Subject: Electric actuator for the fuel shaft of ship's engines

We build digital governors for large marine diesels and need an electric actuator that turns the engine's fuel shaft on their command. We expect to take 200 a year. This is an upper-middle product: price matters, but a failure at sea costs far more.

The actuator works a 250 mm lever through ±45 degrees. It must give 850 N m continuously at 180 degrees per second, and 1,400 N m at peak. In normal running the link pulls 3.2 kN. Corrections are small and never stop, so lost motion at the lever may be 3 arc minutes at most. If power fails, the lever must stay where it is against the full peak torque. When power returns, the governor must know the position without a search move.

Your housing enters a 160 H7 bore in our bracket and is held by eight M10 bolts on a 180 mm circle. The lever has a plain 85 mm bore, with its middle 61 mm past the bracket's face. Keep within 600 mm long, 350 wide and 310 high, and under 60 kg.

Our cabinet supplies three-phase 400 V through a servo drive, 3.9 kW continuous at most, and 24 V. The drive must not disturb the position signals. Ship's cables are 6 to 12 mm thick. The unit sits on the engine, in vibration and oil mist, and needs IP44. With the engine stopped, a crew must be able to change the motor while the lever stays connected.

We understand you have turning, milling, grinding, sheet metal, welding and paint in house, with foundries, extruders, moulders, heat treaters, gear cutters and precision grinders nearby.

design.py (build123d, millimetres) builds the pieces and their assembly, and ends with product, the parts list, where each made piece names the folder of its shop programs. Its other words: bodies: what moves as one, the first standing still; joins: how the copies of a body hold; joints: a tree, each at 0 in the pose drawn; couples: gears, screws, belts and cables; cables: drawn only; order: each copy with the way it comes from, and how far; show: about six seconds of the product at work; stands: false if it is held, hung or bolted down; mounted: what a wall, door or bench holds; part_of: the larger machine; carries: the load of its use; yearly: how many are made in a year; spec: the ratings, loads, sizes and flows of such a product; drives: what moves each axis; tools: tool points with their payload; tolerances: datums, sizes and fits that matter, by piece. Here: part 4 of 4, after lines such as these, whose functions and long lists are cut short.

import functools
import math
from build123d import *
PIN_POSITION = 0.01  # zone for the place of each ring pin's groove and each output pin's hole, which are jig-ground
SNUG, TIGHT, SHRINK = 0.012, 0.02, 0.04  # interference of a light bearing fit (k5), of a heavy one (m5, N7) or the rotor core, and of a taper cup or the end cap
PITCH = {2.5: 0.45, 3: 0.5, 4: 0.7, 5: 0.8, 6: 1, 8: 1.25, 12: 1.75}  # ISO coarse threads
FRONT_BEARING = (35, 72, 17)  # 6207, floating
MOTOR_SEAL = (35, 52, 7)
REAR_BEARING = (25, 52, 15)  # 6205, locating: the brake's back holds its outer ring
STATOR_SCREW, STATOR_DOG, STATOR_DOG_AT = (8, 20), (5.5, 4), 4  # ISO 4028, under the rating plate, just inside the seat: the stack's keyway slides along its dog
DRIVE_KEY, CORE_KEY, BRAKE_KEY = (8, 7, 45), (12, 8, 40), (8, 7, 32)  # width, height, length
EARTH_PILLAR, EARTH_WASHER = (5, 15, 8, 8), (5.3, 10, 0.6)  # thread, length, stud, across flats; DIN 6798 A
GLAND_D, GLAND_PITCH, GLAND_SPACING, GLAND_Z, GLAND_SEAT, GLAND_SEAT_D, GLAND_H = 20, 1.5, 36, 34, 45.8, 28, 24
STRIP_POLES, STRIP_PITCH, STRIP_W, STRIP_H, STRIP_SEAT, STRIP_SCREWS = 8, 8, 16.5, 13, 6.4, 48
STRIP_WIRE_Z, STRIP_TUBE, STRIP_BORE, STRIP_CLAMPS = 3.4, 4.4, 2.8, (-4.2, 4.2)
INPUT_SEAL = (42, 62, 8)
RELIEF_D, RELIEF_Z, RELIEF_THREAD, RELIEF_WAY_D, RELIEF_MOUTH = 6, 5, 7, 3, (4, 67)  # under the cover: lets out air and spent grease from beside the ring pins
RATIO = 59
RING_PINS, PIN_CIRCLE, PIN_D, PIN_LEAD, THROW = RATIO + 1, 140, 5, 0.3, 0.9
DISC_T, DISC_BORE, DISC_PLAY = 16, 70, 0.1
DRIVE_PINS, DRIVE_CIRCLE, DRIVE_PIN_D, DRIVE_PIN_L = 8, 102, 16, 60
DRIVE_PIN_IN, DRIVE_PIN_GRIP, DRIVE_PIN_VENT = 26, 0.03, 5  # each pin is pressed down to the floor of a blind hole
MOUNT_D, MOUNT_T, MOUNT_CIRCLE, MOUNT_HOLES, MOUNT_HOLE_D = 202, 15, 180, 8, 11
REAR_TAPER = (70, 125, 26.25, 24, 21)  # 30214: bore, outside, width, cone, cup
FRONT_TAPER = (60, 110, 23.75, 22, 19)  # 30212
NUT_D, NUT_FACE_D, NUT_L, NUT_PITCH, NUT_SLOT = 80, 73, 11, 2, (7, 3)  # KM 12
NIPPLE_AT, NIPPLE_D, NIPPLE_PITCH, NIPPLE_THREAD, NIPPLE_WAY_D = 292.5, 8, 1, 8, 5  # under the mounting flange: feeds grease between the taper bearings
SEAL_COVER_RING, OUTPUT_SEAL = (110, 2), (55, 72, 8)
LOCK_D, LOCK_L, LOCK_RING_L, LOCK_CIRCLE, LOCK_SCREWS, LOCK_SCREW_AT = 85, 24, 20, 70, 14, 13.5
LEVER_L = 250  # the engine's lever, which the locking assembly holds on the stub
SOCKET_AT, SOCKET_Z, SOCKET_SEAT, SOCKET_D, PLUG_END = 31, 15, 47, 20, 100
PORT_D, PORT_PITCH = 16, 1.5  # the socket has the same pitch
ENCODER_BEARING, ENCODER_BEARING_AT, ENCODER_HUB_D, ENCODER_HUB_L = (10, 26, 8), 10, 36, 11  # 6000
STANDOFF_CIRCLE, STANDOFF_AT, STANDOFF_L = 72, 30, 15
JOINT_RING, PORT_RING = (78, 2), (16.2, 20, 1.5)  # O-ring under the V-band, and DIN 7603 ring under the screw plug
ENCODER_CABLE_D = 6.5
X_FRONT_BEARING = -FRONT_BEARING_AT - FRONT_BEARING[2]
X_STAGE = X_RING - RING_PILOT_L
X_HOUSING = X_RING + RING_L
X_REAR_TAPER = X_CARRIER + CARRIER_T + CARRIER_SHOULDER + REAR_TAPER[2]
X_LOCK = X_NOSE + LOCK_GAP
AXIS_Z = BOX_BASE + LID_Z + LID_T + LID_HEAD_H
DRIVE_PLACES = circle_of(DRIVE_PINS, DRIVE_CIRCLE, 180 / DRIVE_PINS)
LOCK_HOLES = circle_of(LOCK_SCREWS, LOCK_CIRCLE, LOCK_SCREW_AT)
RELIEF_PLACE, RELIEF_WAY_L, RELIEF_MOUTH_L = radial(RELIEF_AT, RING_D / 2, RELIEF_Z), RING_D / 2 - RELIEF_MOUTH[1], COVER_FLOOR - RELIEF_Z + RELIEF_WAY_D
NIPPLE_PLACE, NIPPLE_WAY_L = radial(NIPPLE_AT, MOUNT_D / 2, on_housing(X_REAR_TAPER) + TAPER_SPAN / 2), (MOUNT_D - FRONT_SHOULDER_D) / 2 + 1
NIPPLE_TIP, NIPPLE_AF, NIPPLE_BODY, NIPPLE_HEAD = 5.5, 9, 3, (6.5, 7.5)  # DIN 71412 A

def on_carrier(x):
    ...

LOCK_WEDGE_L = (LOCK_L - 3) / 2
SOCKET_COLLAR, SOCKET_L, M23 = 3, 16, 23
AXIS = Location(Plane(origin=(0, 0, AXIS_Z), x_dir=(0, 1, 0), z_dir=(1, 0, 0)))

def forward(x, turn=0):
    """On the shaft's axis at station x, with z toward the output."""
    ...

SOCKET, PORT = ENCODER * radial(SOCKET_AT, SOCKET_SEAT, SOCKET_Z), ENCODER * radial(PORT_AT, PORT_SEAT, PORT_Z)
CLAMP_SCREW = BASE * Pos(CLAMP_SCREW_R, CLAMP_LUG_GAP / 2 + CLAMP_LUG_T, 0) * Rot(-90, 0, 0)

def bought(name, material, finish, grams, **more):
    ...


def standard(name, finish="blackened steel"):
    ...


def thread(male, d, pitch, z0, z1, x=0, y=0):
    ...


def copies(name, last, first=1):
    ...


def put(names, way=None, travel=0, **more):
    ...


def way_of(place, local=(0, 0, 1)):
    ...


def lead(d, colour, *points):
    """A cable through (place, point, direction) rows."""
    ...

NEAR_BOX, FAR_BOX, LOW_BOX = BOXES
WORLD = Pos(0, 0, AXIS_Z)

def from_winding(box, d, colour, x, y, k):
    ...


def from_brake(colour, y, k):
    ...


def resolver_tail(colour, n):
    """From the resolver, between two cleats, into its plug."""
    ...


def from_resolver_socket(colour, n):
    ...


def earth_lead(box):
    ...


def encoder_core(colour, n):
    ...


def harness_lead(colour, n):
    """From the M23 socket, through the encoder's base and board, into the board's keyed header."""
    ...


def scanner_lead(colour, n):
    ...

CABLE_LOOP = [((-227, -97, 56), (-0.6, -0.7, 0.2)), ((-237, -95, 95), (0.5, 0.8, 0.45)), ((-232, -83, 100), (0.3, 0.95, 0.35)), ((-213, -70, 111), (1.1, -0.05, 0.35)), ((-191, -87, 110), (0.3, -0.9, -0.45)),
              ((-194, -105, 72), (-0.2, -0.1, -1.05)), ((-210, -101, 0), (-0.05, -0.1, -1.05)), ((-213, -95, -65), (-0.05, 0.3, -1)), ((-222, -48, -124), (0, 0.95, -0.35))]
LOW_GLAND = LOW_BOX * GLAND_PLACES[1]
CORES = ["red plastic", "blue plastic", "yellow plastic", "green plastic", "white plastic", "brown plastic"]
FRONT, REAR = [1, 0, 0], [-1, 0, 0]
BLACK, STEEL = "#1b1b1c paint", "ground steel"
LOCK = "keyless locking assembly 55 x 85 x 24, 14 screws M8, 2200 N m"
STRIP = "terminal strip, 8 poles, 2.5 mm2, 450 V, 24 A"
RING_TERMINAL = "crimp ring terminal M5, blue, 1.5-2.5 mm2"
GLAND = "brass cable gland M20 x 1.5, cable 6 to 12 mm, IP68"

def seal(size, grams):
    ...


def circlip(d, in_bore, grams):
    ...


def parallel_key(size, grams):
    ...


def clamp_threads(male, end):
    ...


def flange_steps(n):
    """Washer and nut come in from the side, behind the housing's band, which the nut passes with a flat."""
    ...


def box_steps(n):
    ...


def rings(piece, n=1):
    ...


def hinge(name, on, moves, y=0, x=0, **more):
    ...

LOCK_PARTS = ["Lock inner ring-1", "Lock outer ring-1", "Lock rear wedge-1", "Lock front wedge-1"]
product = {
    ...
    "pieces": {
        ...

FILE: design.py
        "Dowel": bought("hardened dowel pin 4 m6 x 12, steel, ISO 8734", "hardened steel, 60 HRC", STEEL, 1.2),
        "Scanner dowel": bought("hardened dowel pin 3 m6 x 8, steel, ISO 8734", "hardened steel, 60 HRC", STEEL, 0.44),
        "Drive key": parallel_key(DRIVE_KEY, 19),
        "Core key": parallel_key(CORE_KEY, 28),
        "Brake key": parallel_key(BRAKE_KEY, 13.3),
        "Bearing nut": bought("bearing lock nut KM 12, M60 x 2, DIN 981", "steel C45", "blackened steel", 170, threads=[thread(False, FRONT_TAPER[0], NUT_PITCH, 0, NUT_L)]),
        "Tab washer": bought("tab washer MB 12, DIN 5406", "steel DC01", "bright steel", 25),
        "Grease nipple": bought("grease nipple M8x1, DIN 71412 A, straight", "zinc steel", "zinc steel", 4.4, threads=[thread(True, NIPPLE_D, NIPPLE_PITCH, 0, -NIPPLE_TIP)]),
        "Relief valve": bought("grease relief valve and vent M6, opens at 0.1 bar", "zinc steel", "zinc steel", 2.6, threads=[thread(True, RELIEF_D, PITCH[RELIEF_D], 0, -5)]),
        "Lock inner ring": bought(LOCK, "alloy steel 42CrMo4", "bright steel", 65),
        "Lock outer ring": bought(LOCK, "alloy steel 42CrMo4", "bright steel", 95),
        "Lock rear wedge": bought(LOCK, "alloy steel 42CrMo4", "bright steel", 135, threads=[thread(False, 8, PITCH[8], -LOCK_L / 2, LOCK_WEDGE_L - LOCK_L / 2, x, y) for x, y in LOCK_HOLES]),
        "Lock front wedge": bought(LOCK, "alloy steel 42CrMo4", "bright steel", 130),
        "Lock screw": standard("ISO4762 M8x22", "bright steel"),
        "Output seal": seal(OUTPUT_SEAL, 30),
        "Input seal": seal(INPUT_SEAL, 25),
        "Motor seal": seal(MOTOR_SEAL, 18),
        "End cap": bought("sealing end cap 38 x 6, nbr on steel", "rubber", "black rubber", 9),
        "Ring O-ring": standard("ORING 148x2", "black rubber"),
        "Seal cover O-ring": standard("ORING 110x2", "black rubber"),
        "Encoder O-ring": standard("ORING 78x2", "black rubber"),
        "Plug sealing ring": bought("flat sealing ring DIN 7603 16 x 20 x 1.5, copper, for M16", "copper, annealed", "copper", 1.44),
        "Cap O-ring": standard("ORING 95x1.5", "black rubber"),
        "Front shaft circlip": circlip(FRONT_BEARING[0], False, 4),
        "Rear shaft circlip": circlip(REAR_BEARING[0], False, 1.8),
        "Encoder shaft circlip": circlip(ENCODER_BEARING[0], False, 0.35),
        "Encoder bore circlip": circlip(ENCODER_BEARING[1], True, 1.6),
        "Wave washer": bought("wave spring washer for bearing 6207, 71.5 x 62 x 0.6, 5 free, 140 N at 3", "spring steel", "bright steel", 4.7, flexible=True),
        "Encoder wave washer": bought("wave spring washer for bearing 6000, 25.6 x 21.4 x 0.3, 40 N", "spring steel", "bright steel", 0.365, flexible=True),
        "Encoder shim": bought("shim ring 10 x 16 x 0.5, steel, DIN 988", "steel strip, cold rolled", "steel", 0.481),
        "Flange screw": standard("ISO4762 M12x60", "stainless steel"),
        "Flange washer": standard("ISO7089 M12", "stainless steel"),
        "Flange nut": standard("ISO4032 M12", "stainless steel"),
        "Reducer screw": standard("ISO4762 M8x60"),  # these and the adapter screws are class 12.9
        "Adapter screw": standard("ISO4762 M8x70"),
        "Seal cover screw": standard("ISO4762 M5x12"),
        "Stator screw": bought("dog point set screw ISO 4028 M8 x 20", "alloy steel 42CrMo4", "blackened steel", 5.8, threads=[thread(True, STATOR_SCREW[0], PITCH[8], 0, STATOR_DOG[1] - STATOR_SCREW[1])]),
        "Tie bolt": standard("ISO4762 M8x160"),
        "Brake screw": standard("ISO4762 M6x25"),
        "Resolver screw": standard("ISO4762 M4x10"),
        "Resolver cleat": bought("synchro clamp for M4, 12 x 2.5", "stainless steel 304", "stainless steel", 1.6),
        "Rear cover screw": standard("ISO4762 M5x12"),
        "Encoder adapter screw": standard("ISO4762 M4x16"),
        "Scanner screw": standard("ISO4762 M3x12"),
        "Board screw": standard("ISO4762 M3x6"),
        "Standoff": bought("male-female hexagon standoff M3 x 15 + 6, 5.5 across flats, brass", "brass", "brass", 3.34, threads=[thread(True, 3, 0.5, -0.75, -6), thread(False, 3, 0.5, STANDOFF_L, STANDOFF_L - 6)]),
        "V-band clamp": bought("V-band clamp for 98 flanges, stainless", "stainless steel 304", "#8d8f92 stainless steel", 48, flexible=True),
        "Clamp screw": standard("ISO4762 M5x25", "stainless steel"),
        "Clamp nut": standard("ISO7040 M5", "stainless steel"),
        "Screw plug": bought("screw plug DIN908 M16x1.5, steel, hexagon socket 8", "mild steel S235", "zinc steel", 22.3, threads=[thread(True, PORT_D, PORT_PITCH, -PORT_RING[2], -12)]),
        "Encoder socket": bought("circular connector M23, 12 pins, panel socket M20 x 1.5, keyed, 160 V, 7 A", "brass", "nickel-plated", 32, threads=[thread(True, SOCKET_D, PORT_PITCH, 0, -10), thread(True, M23, 1, SOCKET_COLLAR, SOCKET_L)]),
        "Encoder plug": bought("circular cable plug M23, 12 pins, straight, keyed, 160 V, 7 A", "brass", "nickel-plated", 85, threads=[thread(False, M23, 1, 6, SOCKET_L)]),
        "Box screw": standard("ISO4762 M5x16", "zinc steel"),
        "Earth screw": standard("ISO4762 M5x10", "brass"),
        "Earth pillar": bought("male-female hexagon standoff M5 x 15 + 8, 8 across flats, brass", "brass", "nickel-plated", 6.6,
                               threads=[thread(True, 5, PITCH[5], -1.5 * PITCH[5], -EARTH_PILLAR[2]), thread(False, 5, PITCH[5], EARTH_PILLAR[1], EARTH_PILLAR[1] - 10)]),
        "Earth serrated washer": bought("serrated lock washer M5, DIN 6798 A, 5.3 x 10 x 0.6", "spring steel", "zinc steel", 0.25),
        "Earth spring washer": bought("spring lock washer M5, DIN 127 B, 5.1 x 9.2 x 1.2", "spring steel", "zinc steel", 0.364),
        "Lead bush": bought("flanged plain bush 18 x 20 x 32, flange 26, plastic", "pa6", "white plastic", 2.5),
        "Gland blank": bought("blanking pin for cable glands, 8 x 20", "pa6", "grey plastic", 1.5),
        "Earth ring terminal": bought(RING_TERMINAL, "copper, tinned", "tin", 0.76),
        "Earth ring sleeve": bought(RING_TERMINAL, "pvc", "blue plastic", 0.09),
        "Terminal strip": bought(STRIP, "pa6", "white plastic", 7),
        "Terminal strip tubes": bought(STRIP, "brass", "brass", 7.7, threads=clamp_threads(False, STRIP_WIRE_Z + STRIP_TUBE / 2)),
        "Terminal strip screws": bought(STRIP, "zinc steel", "zinc steel", 3, threads=clamp_threads(True, STRIP_H - 3.25)),
        "Strip screw": bought("slotted cheese head screw ISO 1207 M2.5 x 12", "mild steel S235", "zinc steel", 0.6, threads=[thread(True, 2.5, PITCH[2.5], 0, -12)]),
        "Cable gland": bought(GLAND, "brass", "nickel-plated", 45, threads=[thread(True, GLAND_D, GLAND_PITCH, 0, -7)]),
        "Cable gland seal": bought(GLAND, "rubber", "black rubber", 1.5),
        "Lid screw": bought("slotted pan head screw ISO 1580 M5 x 12", "stainless steel 304", "#55585c stainless steel", 3.2, threads=[thread(True, 5, PITCH[5], 0, -12)]),
        "Drive rivet": bought("round head grooved drive rivet ISO 8746, 2 x 5", "stainless steel 304", "stainless steel", 0.2),
        "Warranty seal": bought("self-adhesive label 43 x 14", "PET", "#e6cfcc plastic", 0.15),
        "Encoder label": bought("self-adhesive label 77 x 22", "PET", "white plastic", 0.4),
        "Reducer label": bought("self-adhesive label 63 x 14", "PET", "#b9bcbf plastic", 0.2),
    },
    "bodies": {
        "frame": ["Output housing-1"],
        "output": ["Output shaft-1", *copies("Output pin", DRIVE_PINS), *copies("Output roller", DRIVE_PINS), "Rear taper bearing cone-1", "Front taper bearing cone-1", "Tab washer-1", "Bearing nut-1", *LOCK_PARTS,
                   *copies("Lock screw", LOCK_SCREWS), "Input bearing outer ring-2"],
        "rotor": ["Rotor shaft-1", "Rotor core-1", "Rotor magnets-1", "Drive key-1", "Core key-1", "Brake key-1", "Brake rotor-1", "Front bearing inner ring-1", "Rear bearing inner ring-1", "Front shaft circlip-1", "Rear shaft circlip-1",
                  "Resolver rotor-1", "Resolver nut-1", "Bellows coupling-1", "Encoder shaft-1", *copies("Encoder bearing inner ring", 2), "Encoder shim-1", "Encoder shaft circlip-1", "Code disc-1",
                  "Eccentric shaft-1", "End cap-1", *copies("Side washer", 2), *copies("Input bearing inner ring", 2), *copies("Eccentric roller bearing", 2)],
        "rear disc": ["Cycloid disc-1"],
        "front disc": ["Cycloid disc-2"],
    },
    # The resolver's nut, and screws without a lock nut or washer, are set with threadlocker, and the spigots of shields and rear cover with liquid gasket; neither is drawn
    "joins": [
        *[[pin, "Output shaft-1", "press"] for pin in copies("Output pin", DRIVE_PINS)],
        *[[piece, "Output housing-1", "press"] for piece in ("Rear taper bearing cup-1", "Front taper bearing cup-1", *copies("Ring dowel", 2))],
        *[[piece, "Output shaft-1", "press"] for piece in ("Rear taper bearing cone-1", "Front taper bearing cone-1", "Input bearing outer ring-2")],
        ["Lock inner ring-1", "Output shaft-1", "clamp"],  # wedges close the slit ring, and grip fully only inside the engine's lever, which is not fitted
        ["Output seal-1", "Seal cover-1", "press"], ["Input seal-1", "Input cover-1", "press"], ["Motor seal-1", "Front shield-1", "press"],  # their rubber cases are 0.2 over the size drawn
        ["Input bearing outer ring-1", "Input cover-1", "press"],
        *[[piece, "Eccentric shaft-1", "press"] for piece in ("End cap-1", *copies("Input bearing inner ring", 2))],
        *[[piece, "Rotor shaft-1", "press"] for piece in ("Rotor core-1", "Drive key-1", "Core key-1", "Brake key-1", "Front bearing inner ring-1", "Rear bearing inner ring-1")],
        *[[dowel, "Encoder base-1", "press"] for dowel in copies("Scanner dowel", 2)],
        ["Bellows coupling-1", "Rotor shaft-1", "clamp"], ["Bellows coupling-1", "Encoder shaft-1", "clamp"],
        *[[piece, "Encoder shaft-1", "press"] for piece in ("Code disc-1", *copies("Encoder bearing inner ring", 2))],
        ["Stator stack-1", "Motor body-1", "press"],  # dropped into the heated body
        ["Dowel-1", "Motor body-1", "press"], ["Dowel-2", "Motor body-1", "press"], ["Dowel-3", "Rear shield-1", "press"], ["Dowel-4", "Encoder adapter-1", "press"],
        ["Front shaft circlip-1", "Rotor shaft-1", "snap"], ["Rear shaft circlip-1", "Rotor shaft-1", "snap"], ["Encoder shaft circlip-1", "Encoder shaft-1", "snap"],
        ["Encoder bore circlip-1", "Encoder base-1", "snap"],
        ["V-band clamp-1", "Encoder adapter-1", "clamp"], ["V-band clamp-1", "Encoder base-1", "clamp"],
        *[[rivet, "Motor body-1", "press"] for rivet in copies("Drive rivet", 4)],
        *[[f"Gland blank-{k}", f"Cable gland seal-{k}", "press"] for k in range(1, 6)],  # the gland's nut squeezes the seal on the blank
        *[[f"Lead bush-{k}", f"Terminal box-{k}", "glue"] for k in (1, 2)],
        ["Warranty seal-1", "Motor body-1", "glue"], ["Encoder label-1", "Encoder cap-1", "glue"], ["Reducer label-1", "Pin ring-1", "glue"],
    ],
    "joints": [
        hinge("output", "frame", "output", x=X_REAR_TAPER, range=[-45, 45]),  # the governor's range; the shaft turns all round, and the stops are on the engine's linkage
        hinge("rotor", "frame", "rotor", x=X_FRONT_BEARING),
        hinge("rear disc", "rotor", "rear disc", THROW, X_STAGE + DISC_T / 2),
        hinge("front disc", "rotor", "front disc", -THROW, X_HOUSING - DISC_T / 2),
    ],
    # The rotor drives: each turn of the eccentrics rolls the discs one lobe back along the ring pins, and the rollers in their holes carry that to the output.
    "couples": [
        {"follows": "rotor", "drive": "output", "ratio": -RATIO, "between": ["Cycloid disc-1", "Output roller-1"]},
        {"follows": "rear disc", "drive": "output", "ratio": RING_PINS, "between": ["Cycloid disc-1", "Output roller-1"]},
        {"follows": "front disc", "drive": "output", "ratio": RING_PINS, "between": ["Cycloid disc-2", "Output roller-5"]},
    ],
    # 21 N m (35 at peak) x 59 give the rating while the reducer's efficiency is over 0.69; greased it is about 0.8. 180 degrees a second is 1770 rpm at the motor.
    # The brake holds 32 x 59 = 1890 N m, 2.2 times the rating.
    "drives": [{"joint": "output", "by": ["Stator stack-1", "Rotor core-1"], "rated": 850, "peak": 1400, "speed": 180, "brake": True}],
    "tools": [{"on": "Output shaft-1", "at": [X_LOCK + LOCK_L / 2, -LEVER_L, AXIS_Z], "payload_kg": 325}],  # the fuel link's 3.2 kN, as a weight at the eye of the engine's lever
    # Supplies, all from the governor's drive cabinet, which fuses each rail, and whose stop circuit cuts the drive and the brake's rail together:
    #   3 x 400 V, 13.5 A, 23 A peak, servo drive: near box, poles 2 to 4, 1.5 mm2 class H leads to the stator; earth on pole 8, and from there to the pillar in the motor body.
    #   24 V, 1.6 A, brake output: near box, poles 6 and 7, a free pole away from the phases, to the brake's coil.
    #   7 V, 10 kHz, 50 mA, resolver input: far box, poles 1 to 6 (excitation, sine, cosine), the M8 socket and plug in the rear shield; thermistor input on poles 7 and 8; the ship cable's screen on the earth screw.
    #   10 to 32 V, 0.12 A, and RS-422 clock and data, encoder input: lower box, poles 1 to 6, the pale cable, the M23 plug, header J1; screen on pole 8.
    #   5 V, 60 mA, from the encoder board's step-down converter: header J2 to the scanner.
    # The leads to J1 and J2 end in keyed JST PH plugs, which are not drawn
    "cables": [
        *[from_winding(NEAR_BOX, 2.4, colour, -5, y, k) for colour, y, k in (("black plastic", -5, 2), ("brown plastic", -1, 3), ("grey plastic", 3, 4))],
        from_brake("red plastic", 1.5, 6), from_brake("blue plastic", -1.5, 7),
        *[part(colour, n) for part in (resolver_tail, from_resolver_socket) for n, colour in enumerate(CORES)],
        *[from_winding(FAR_BOX, 1, "orange plastic", 6, y, k) for y, k in ((1, 7), (-1, 8))],
        earth_lead(NEAR_BOX), earth_lead(LOW_BOX),
        lead(ENCODER_CABLE_D, "#ddd9cb plastic", (SOCKET, (0, 0, PLUG_END - SOCKET_SEAT - 12), (0, 0, 1)), (SOCKET, (0, 0, PLUG_END - SOCKET_SEAT - 2), (0, 0, 1)), *[(WORLD, point, way) for point, way in CABLE_LOOP],
             (LOW_GLAND, (0, 0, GLAND_H + 2), (0, 0, -1)), (LOW_GLAND, (0, 0, -7), (0, 0, -1))),
        *[encoder_core(colour, n) for n, colour in enumerate(CORES)],
        *[harness_lead(colour, n) for n, colour in enumerate(CORES)],
        *[scanner_lead(colour, n) for n, colour in enumerate(CORES[:4])],
    ],
    "order": [
        # Lubricant: 250 g of lithium EP grease with MoS2, NLGI 1 (DIN 51502 KPF 1 K-30). Each bearing, pin, roller and disc is packed or coated as it goes in, and the rest is pumped in at the nipple.
        # In service 50 g every 2000 hours flow through the rear taper bearing and the stage, and push the spent grease out at the relief valve.
        put("Output housing-1"),
        put("Grease nipple-1", way_of(AXIS * NIPPLE_PLACE), 10),
        put(["Rear taper bearing cup-1", "Rear taper bearing cone-1"], REAR, 80),  # only the cup goes in now; the cone is pressed on the carrier first
        {"group": "carrier", "steps": [put("Output shaft-1"), put(copies("Output pin", DRIVE_PINS), REAR, 30), put("Input bearing outer ring-2", REAR, 60)]},
        put("@carrier", REAR, 200),
        put(["Front taper bearing cup-1", "Front taper bearing cone-1"], FRONT, 115),  # this cup too is pressed in before the carrier, and the cone goes on warm
        put("Tab washer-1", FRONT, 90),
        put("Bearing nut-1", FRONT, 90),  # then a drift from the front bends the tab into it
        {"group": "seal cover", "steps": [put("Seal cover-1"), put("Output seal-1", FRONT, 12), put("Seal cover O-ring-1", REAR, 10)]},
        put("@seal cover", FRONT, 80),
        put(copies("Seal cover screw", 6), FRONT, 25),
        put(copies("Ring dowel", 2), REAR, 25),
        {"group": "pin ring", "steps": [put("Pin ring-1"), put("Ring O-ring-1", FRONT, 5)]},
        put("@pin ring", REAR, 60),
        put(copies("Ring pin", RING_PINS), REAR, 55),
        put(copies("Output roller", DRIVE_PINS), REAR, 55),
        put("Cycloid disc-2", REAR, 55),
        {"group": "eccentric shaft", "steps": [
            put("Eccentric shaft-1"), put("End cap-1", FRONT, 10),
            *[put(f"{piece}-{k}", way, 55) for k, way in ((1, REAR), (2, FRONT)) for piece in ("Eccentric roller bearing", "Side washer", "Input bearing inner ring")]]},
        put("@eccentric shaft", REAR, 75),  # with its keyway opposite the front disc's index hole
        put("Disc spacer-1", REAR, 55),
        put("Cycloid disc-1", REAR, 55),  # with its index hole toward the keyway
        {"group": "input cover", "steps": [
            put("Input cover-1"), put("Input bearing outer ring-1", FRONT, 25), put("Input seal-1", REAR, 12), put("Ring O-ring-2", FRONT, 8), put("Relief valve-1", way_of(AXIS * RELIEF_PLACE), 10)]},
        put("@input cover", REAR, 40),
        put(copies("Reducer screw", 4), REAR, 70),
        put("Adapter plate-1", REAR, 25),
        put(copies("Adapter screw", 8), REAR, 90),
        put("Reducer label-1", way_of(forward(0, 218), (1, 0, 0)), 20),
        {"group": "motor", "steps": [
            put("Motor body-1"),
            put("Stator screw-1", (0, 0, 1), 25),  # backed off half a turn until the stack is home
            put(["Stator stack-1", "Stator winding-1"], FRONT, 95),
            put("Dowel-1", FRONT, 10), put("Dowel-2", REAR, 10),

            {"group": "rotor", "steps": [  # built and pressed cold in the open; it is taken apart the same way for a new brake or bearing
                put("Rotor shaft-1"), put(["Core key-1", "Brake key-1"], (0, 1, 0), 10), put(["Rotor core-1", "Rotor magnets-1"], REAR, 185),
                put(rings("Front bearing"), FRONT, 95), put("Front shaft circlip-1", FRONT, 80),
                put(["Brake body-1", "Brake coil-1", "Brake armature-1", "Brake rotor-1"], REAR, 105), put(rings("Rear bearing"), REAR, 60), put("Rear shaft circlip-1", REAR, 45),
                {"group": "rear shield", "steps": [put("Rear shield-1"), put("Dowel-3", REAR, 10), put("Resolver socket-1", REAR, 40)]},  # the socket's leads are laid in the open channel
                put("@rear shield", REAR, 70), put(copies("Brake screw", 4), REAR, 55),
                put(["Resolver stator-1", "Resolver rotor-1"], REAR, 45), put("Resolver nut-1", REAR, 20),
                put(copies("Resolver cleat", 3), REAR, 15), put(copies("Resolver screw", 3), REAR, 25), put("Resolver plug-1", REAR, 35)]},
            put("@rotor", REAR, 225),  # a mandrel on the drive end runs in a guide bush and keeps the magnets off the stator; the leads are put through the body's holes before the brake enters
            {"group": "front shield", "steps": [put("Front shield-1"), put("Wave washer-1", REAR, 25)]},
            put("@front shield", FRONT, 100),
            put(copies("Tie bolt", 4), REAR, 170),  # they draw both shields home where the transition fit of a spigot comes out tight
            put("Motor seal-1", FRONT, 75), put("Drive key-1", (0, 1, 0), 10),
            put("Bellows coupling-1", REAR, 15),
            {"group": "rear cover", "steps": [
                put("Encoder adapter-1"), put("Dowel-4", FRONT, 10), put("Encoder socket-1", way_of(SOCKET), 15), put("Rear cover-1", FRONT, 12), put(copies("Encoder adapter screw", 4), FRONT, 25)]},
            put("@rear cover", REAR, 40),
            put(copies("Rear cover screw", 4), REAR, 20),
            {"group": "encoder", "steps": [
                {"group": "spindle", "steps": [
                    put("Encoder shaft-1"), put(rings("Encoder bearing", 2), FRONT, 35), put("Encoder shim-1", FRONT, 30), put(rings("Encoder bearing"), FRONT, 25), put("Encoder shaft circlip-1", FRONT, 20)]},
                put("Encoder base-1"), put("@spindle", FRONT, 40), put("Encoder wave washer-1", FRONT, 20), put("Encoder bore circlip-1", FRONT, 20),
                put(copies("Scanner dowel", 2), REAR, 20), put(["Code disc-1", "Encoder scanner-1"], REAR, 20), put(copies("Scanner screw", 2), REAR, 25),  # the disc is pressed on by its hub, with the shaft's other end on the anvil
                put(copies("Standoff", 3), REAR, 20), put("Encoder board-1", REAR, 10), put(copies("Board screw", 3), REAR, 12), put("Cap O-ring-1", REAR, 25), put("Encoder cap-1", REAR, 25),  # ring and thread get silicone grease
                put("Encoder label-1", (0, 0, 1), 20)]},
            put("Encoder O-ring-1", REAR, 8),
            put("@encoder", REAR, 30),
            put("V-band clamp-1", REAR, 60),  # sprung open, to pass over the cap
            put("Clamp screw-1", way_of(CLAMP_SCREW), 30), put("Clamp nut-1", way_of(CLAMP_SCREW, (0, 0, -1)), 10),
            put("Plug sealing ring-1", way_of(PORT), 15), put("Screw plug-1", way_of(PORT), 20),
            put("Encoder plug-1", way_of(SOCKET), 20),
            *box_steps(1), *box_steps(2), *box_steps(3),
            put("Rating plate-1", (0, 0, 1), 10), put(copies("Drive rivet", 4), (0, 0, 1), 10), put("Warranty seal-1", (0, 0, 1), 10)]},
        put("@motor", REAR, 75),
        put(copies("Flange screw", 4), REAR, 65),
        *[step for n in range(1, 5) for step in flange_steps(n)],
        {"group": "lock", "steps": [put(LOCK_PARTS), put(copies("Lock screw", LOCK_SCREWS), FRONT, 25)]},
        put("@lock", FRONT, 60),
    ],
    "show": [{"move": {"output": 25}, "seconds": 1}, {"move": {"output": -15}, "seconds": 1}, {"move": {"output": -5}, "seconds": 0.5}, {"move": {"output": -12}, "seconds": 0.5},
             {"move": {"output": 45}, "seconds": 1.3}, {"move": {"output": -45}, "seconds": 1}, {"move": {"output": 0}, "seconds": 0.8}],
    "tolerances": {
        "Output shaft": {"datums": [[DRIVE_CIRCLE / 2, 0, 0], [(REAR_TAPER[0] + TIGHT) / 2, 0, on_carrier(X_REAR_TAPER) - 8]],
                         "features": [{"at": [x, y, DRIVE_PIN_IN / 2], "d": DRIVE_PIN_D - DRIVE_PIN_GRIP, "position": PIN_POSITION} for x, y in DRIVE_PLACES]},
    },
    "stands": False,
    "mounted": ["Output housing-1"],
    "part_of": "marine diesel engine",
    "carries": [{"on": ["Output shaft-1"], "newtons": 3200}],
    "spec": {
        "grams": 53050,
        "size": [529, 317, 281],
        "volts": 400, "watts": 3900, "ip": 44,
        "mates": [["Output housing-1", f"PCD {MOUNT_CIRCLE}"]],
        "loads": [{"joint": "output", "newton_metres": 1400}],
    },
}
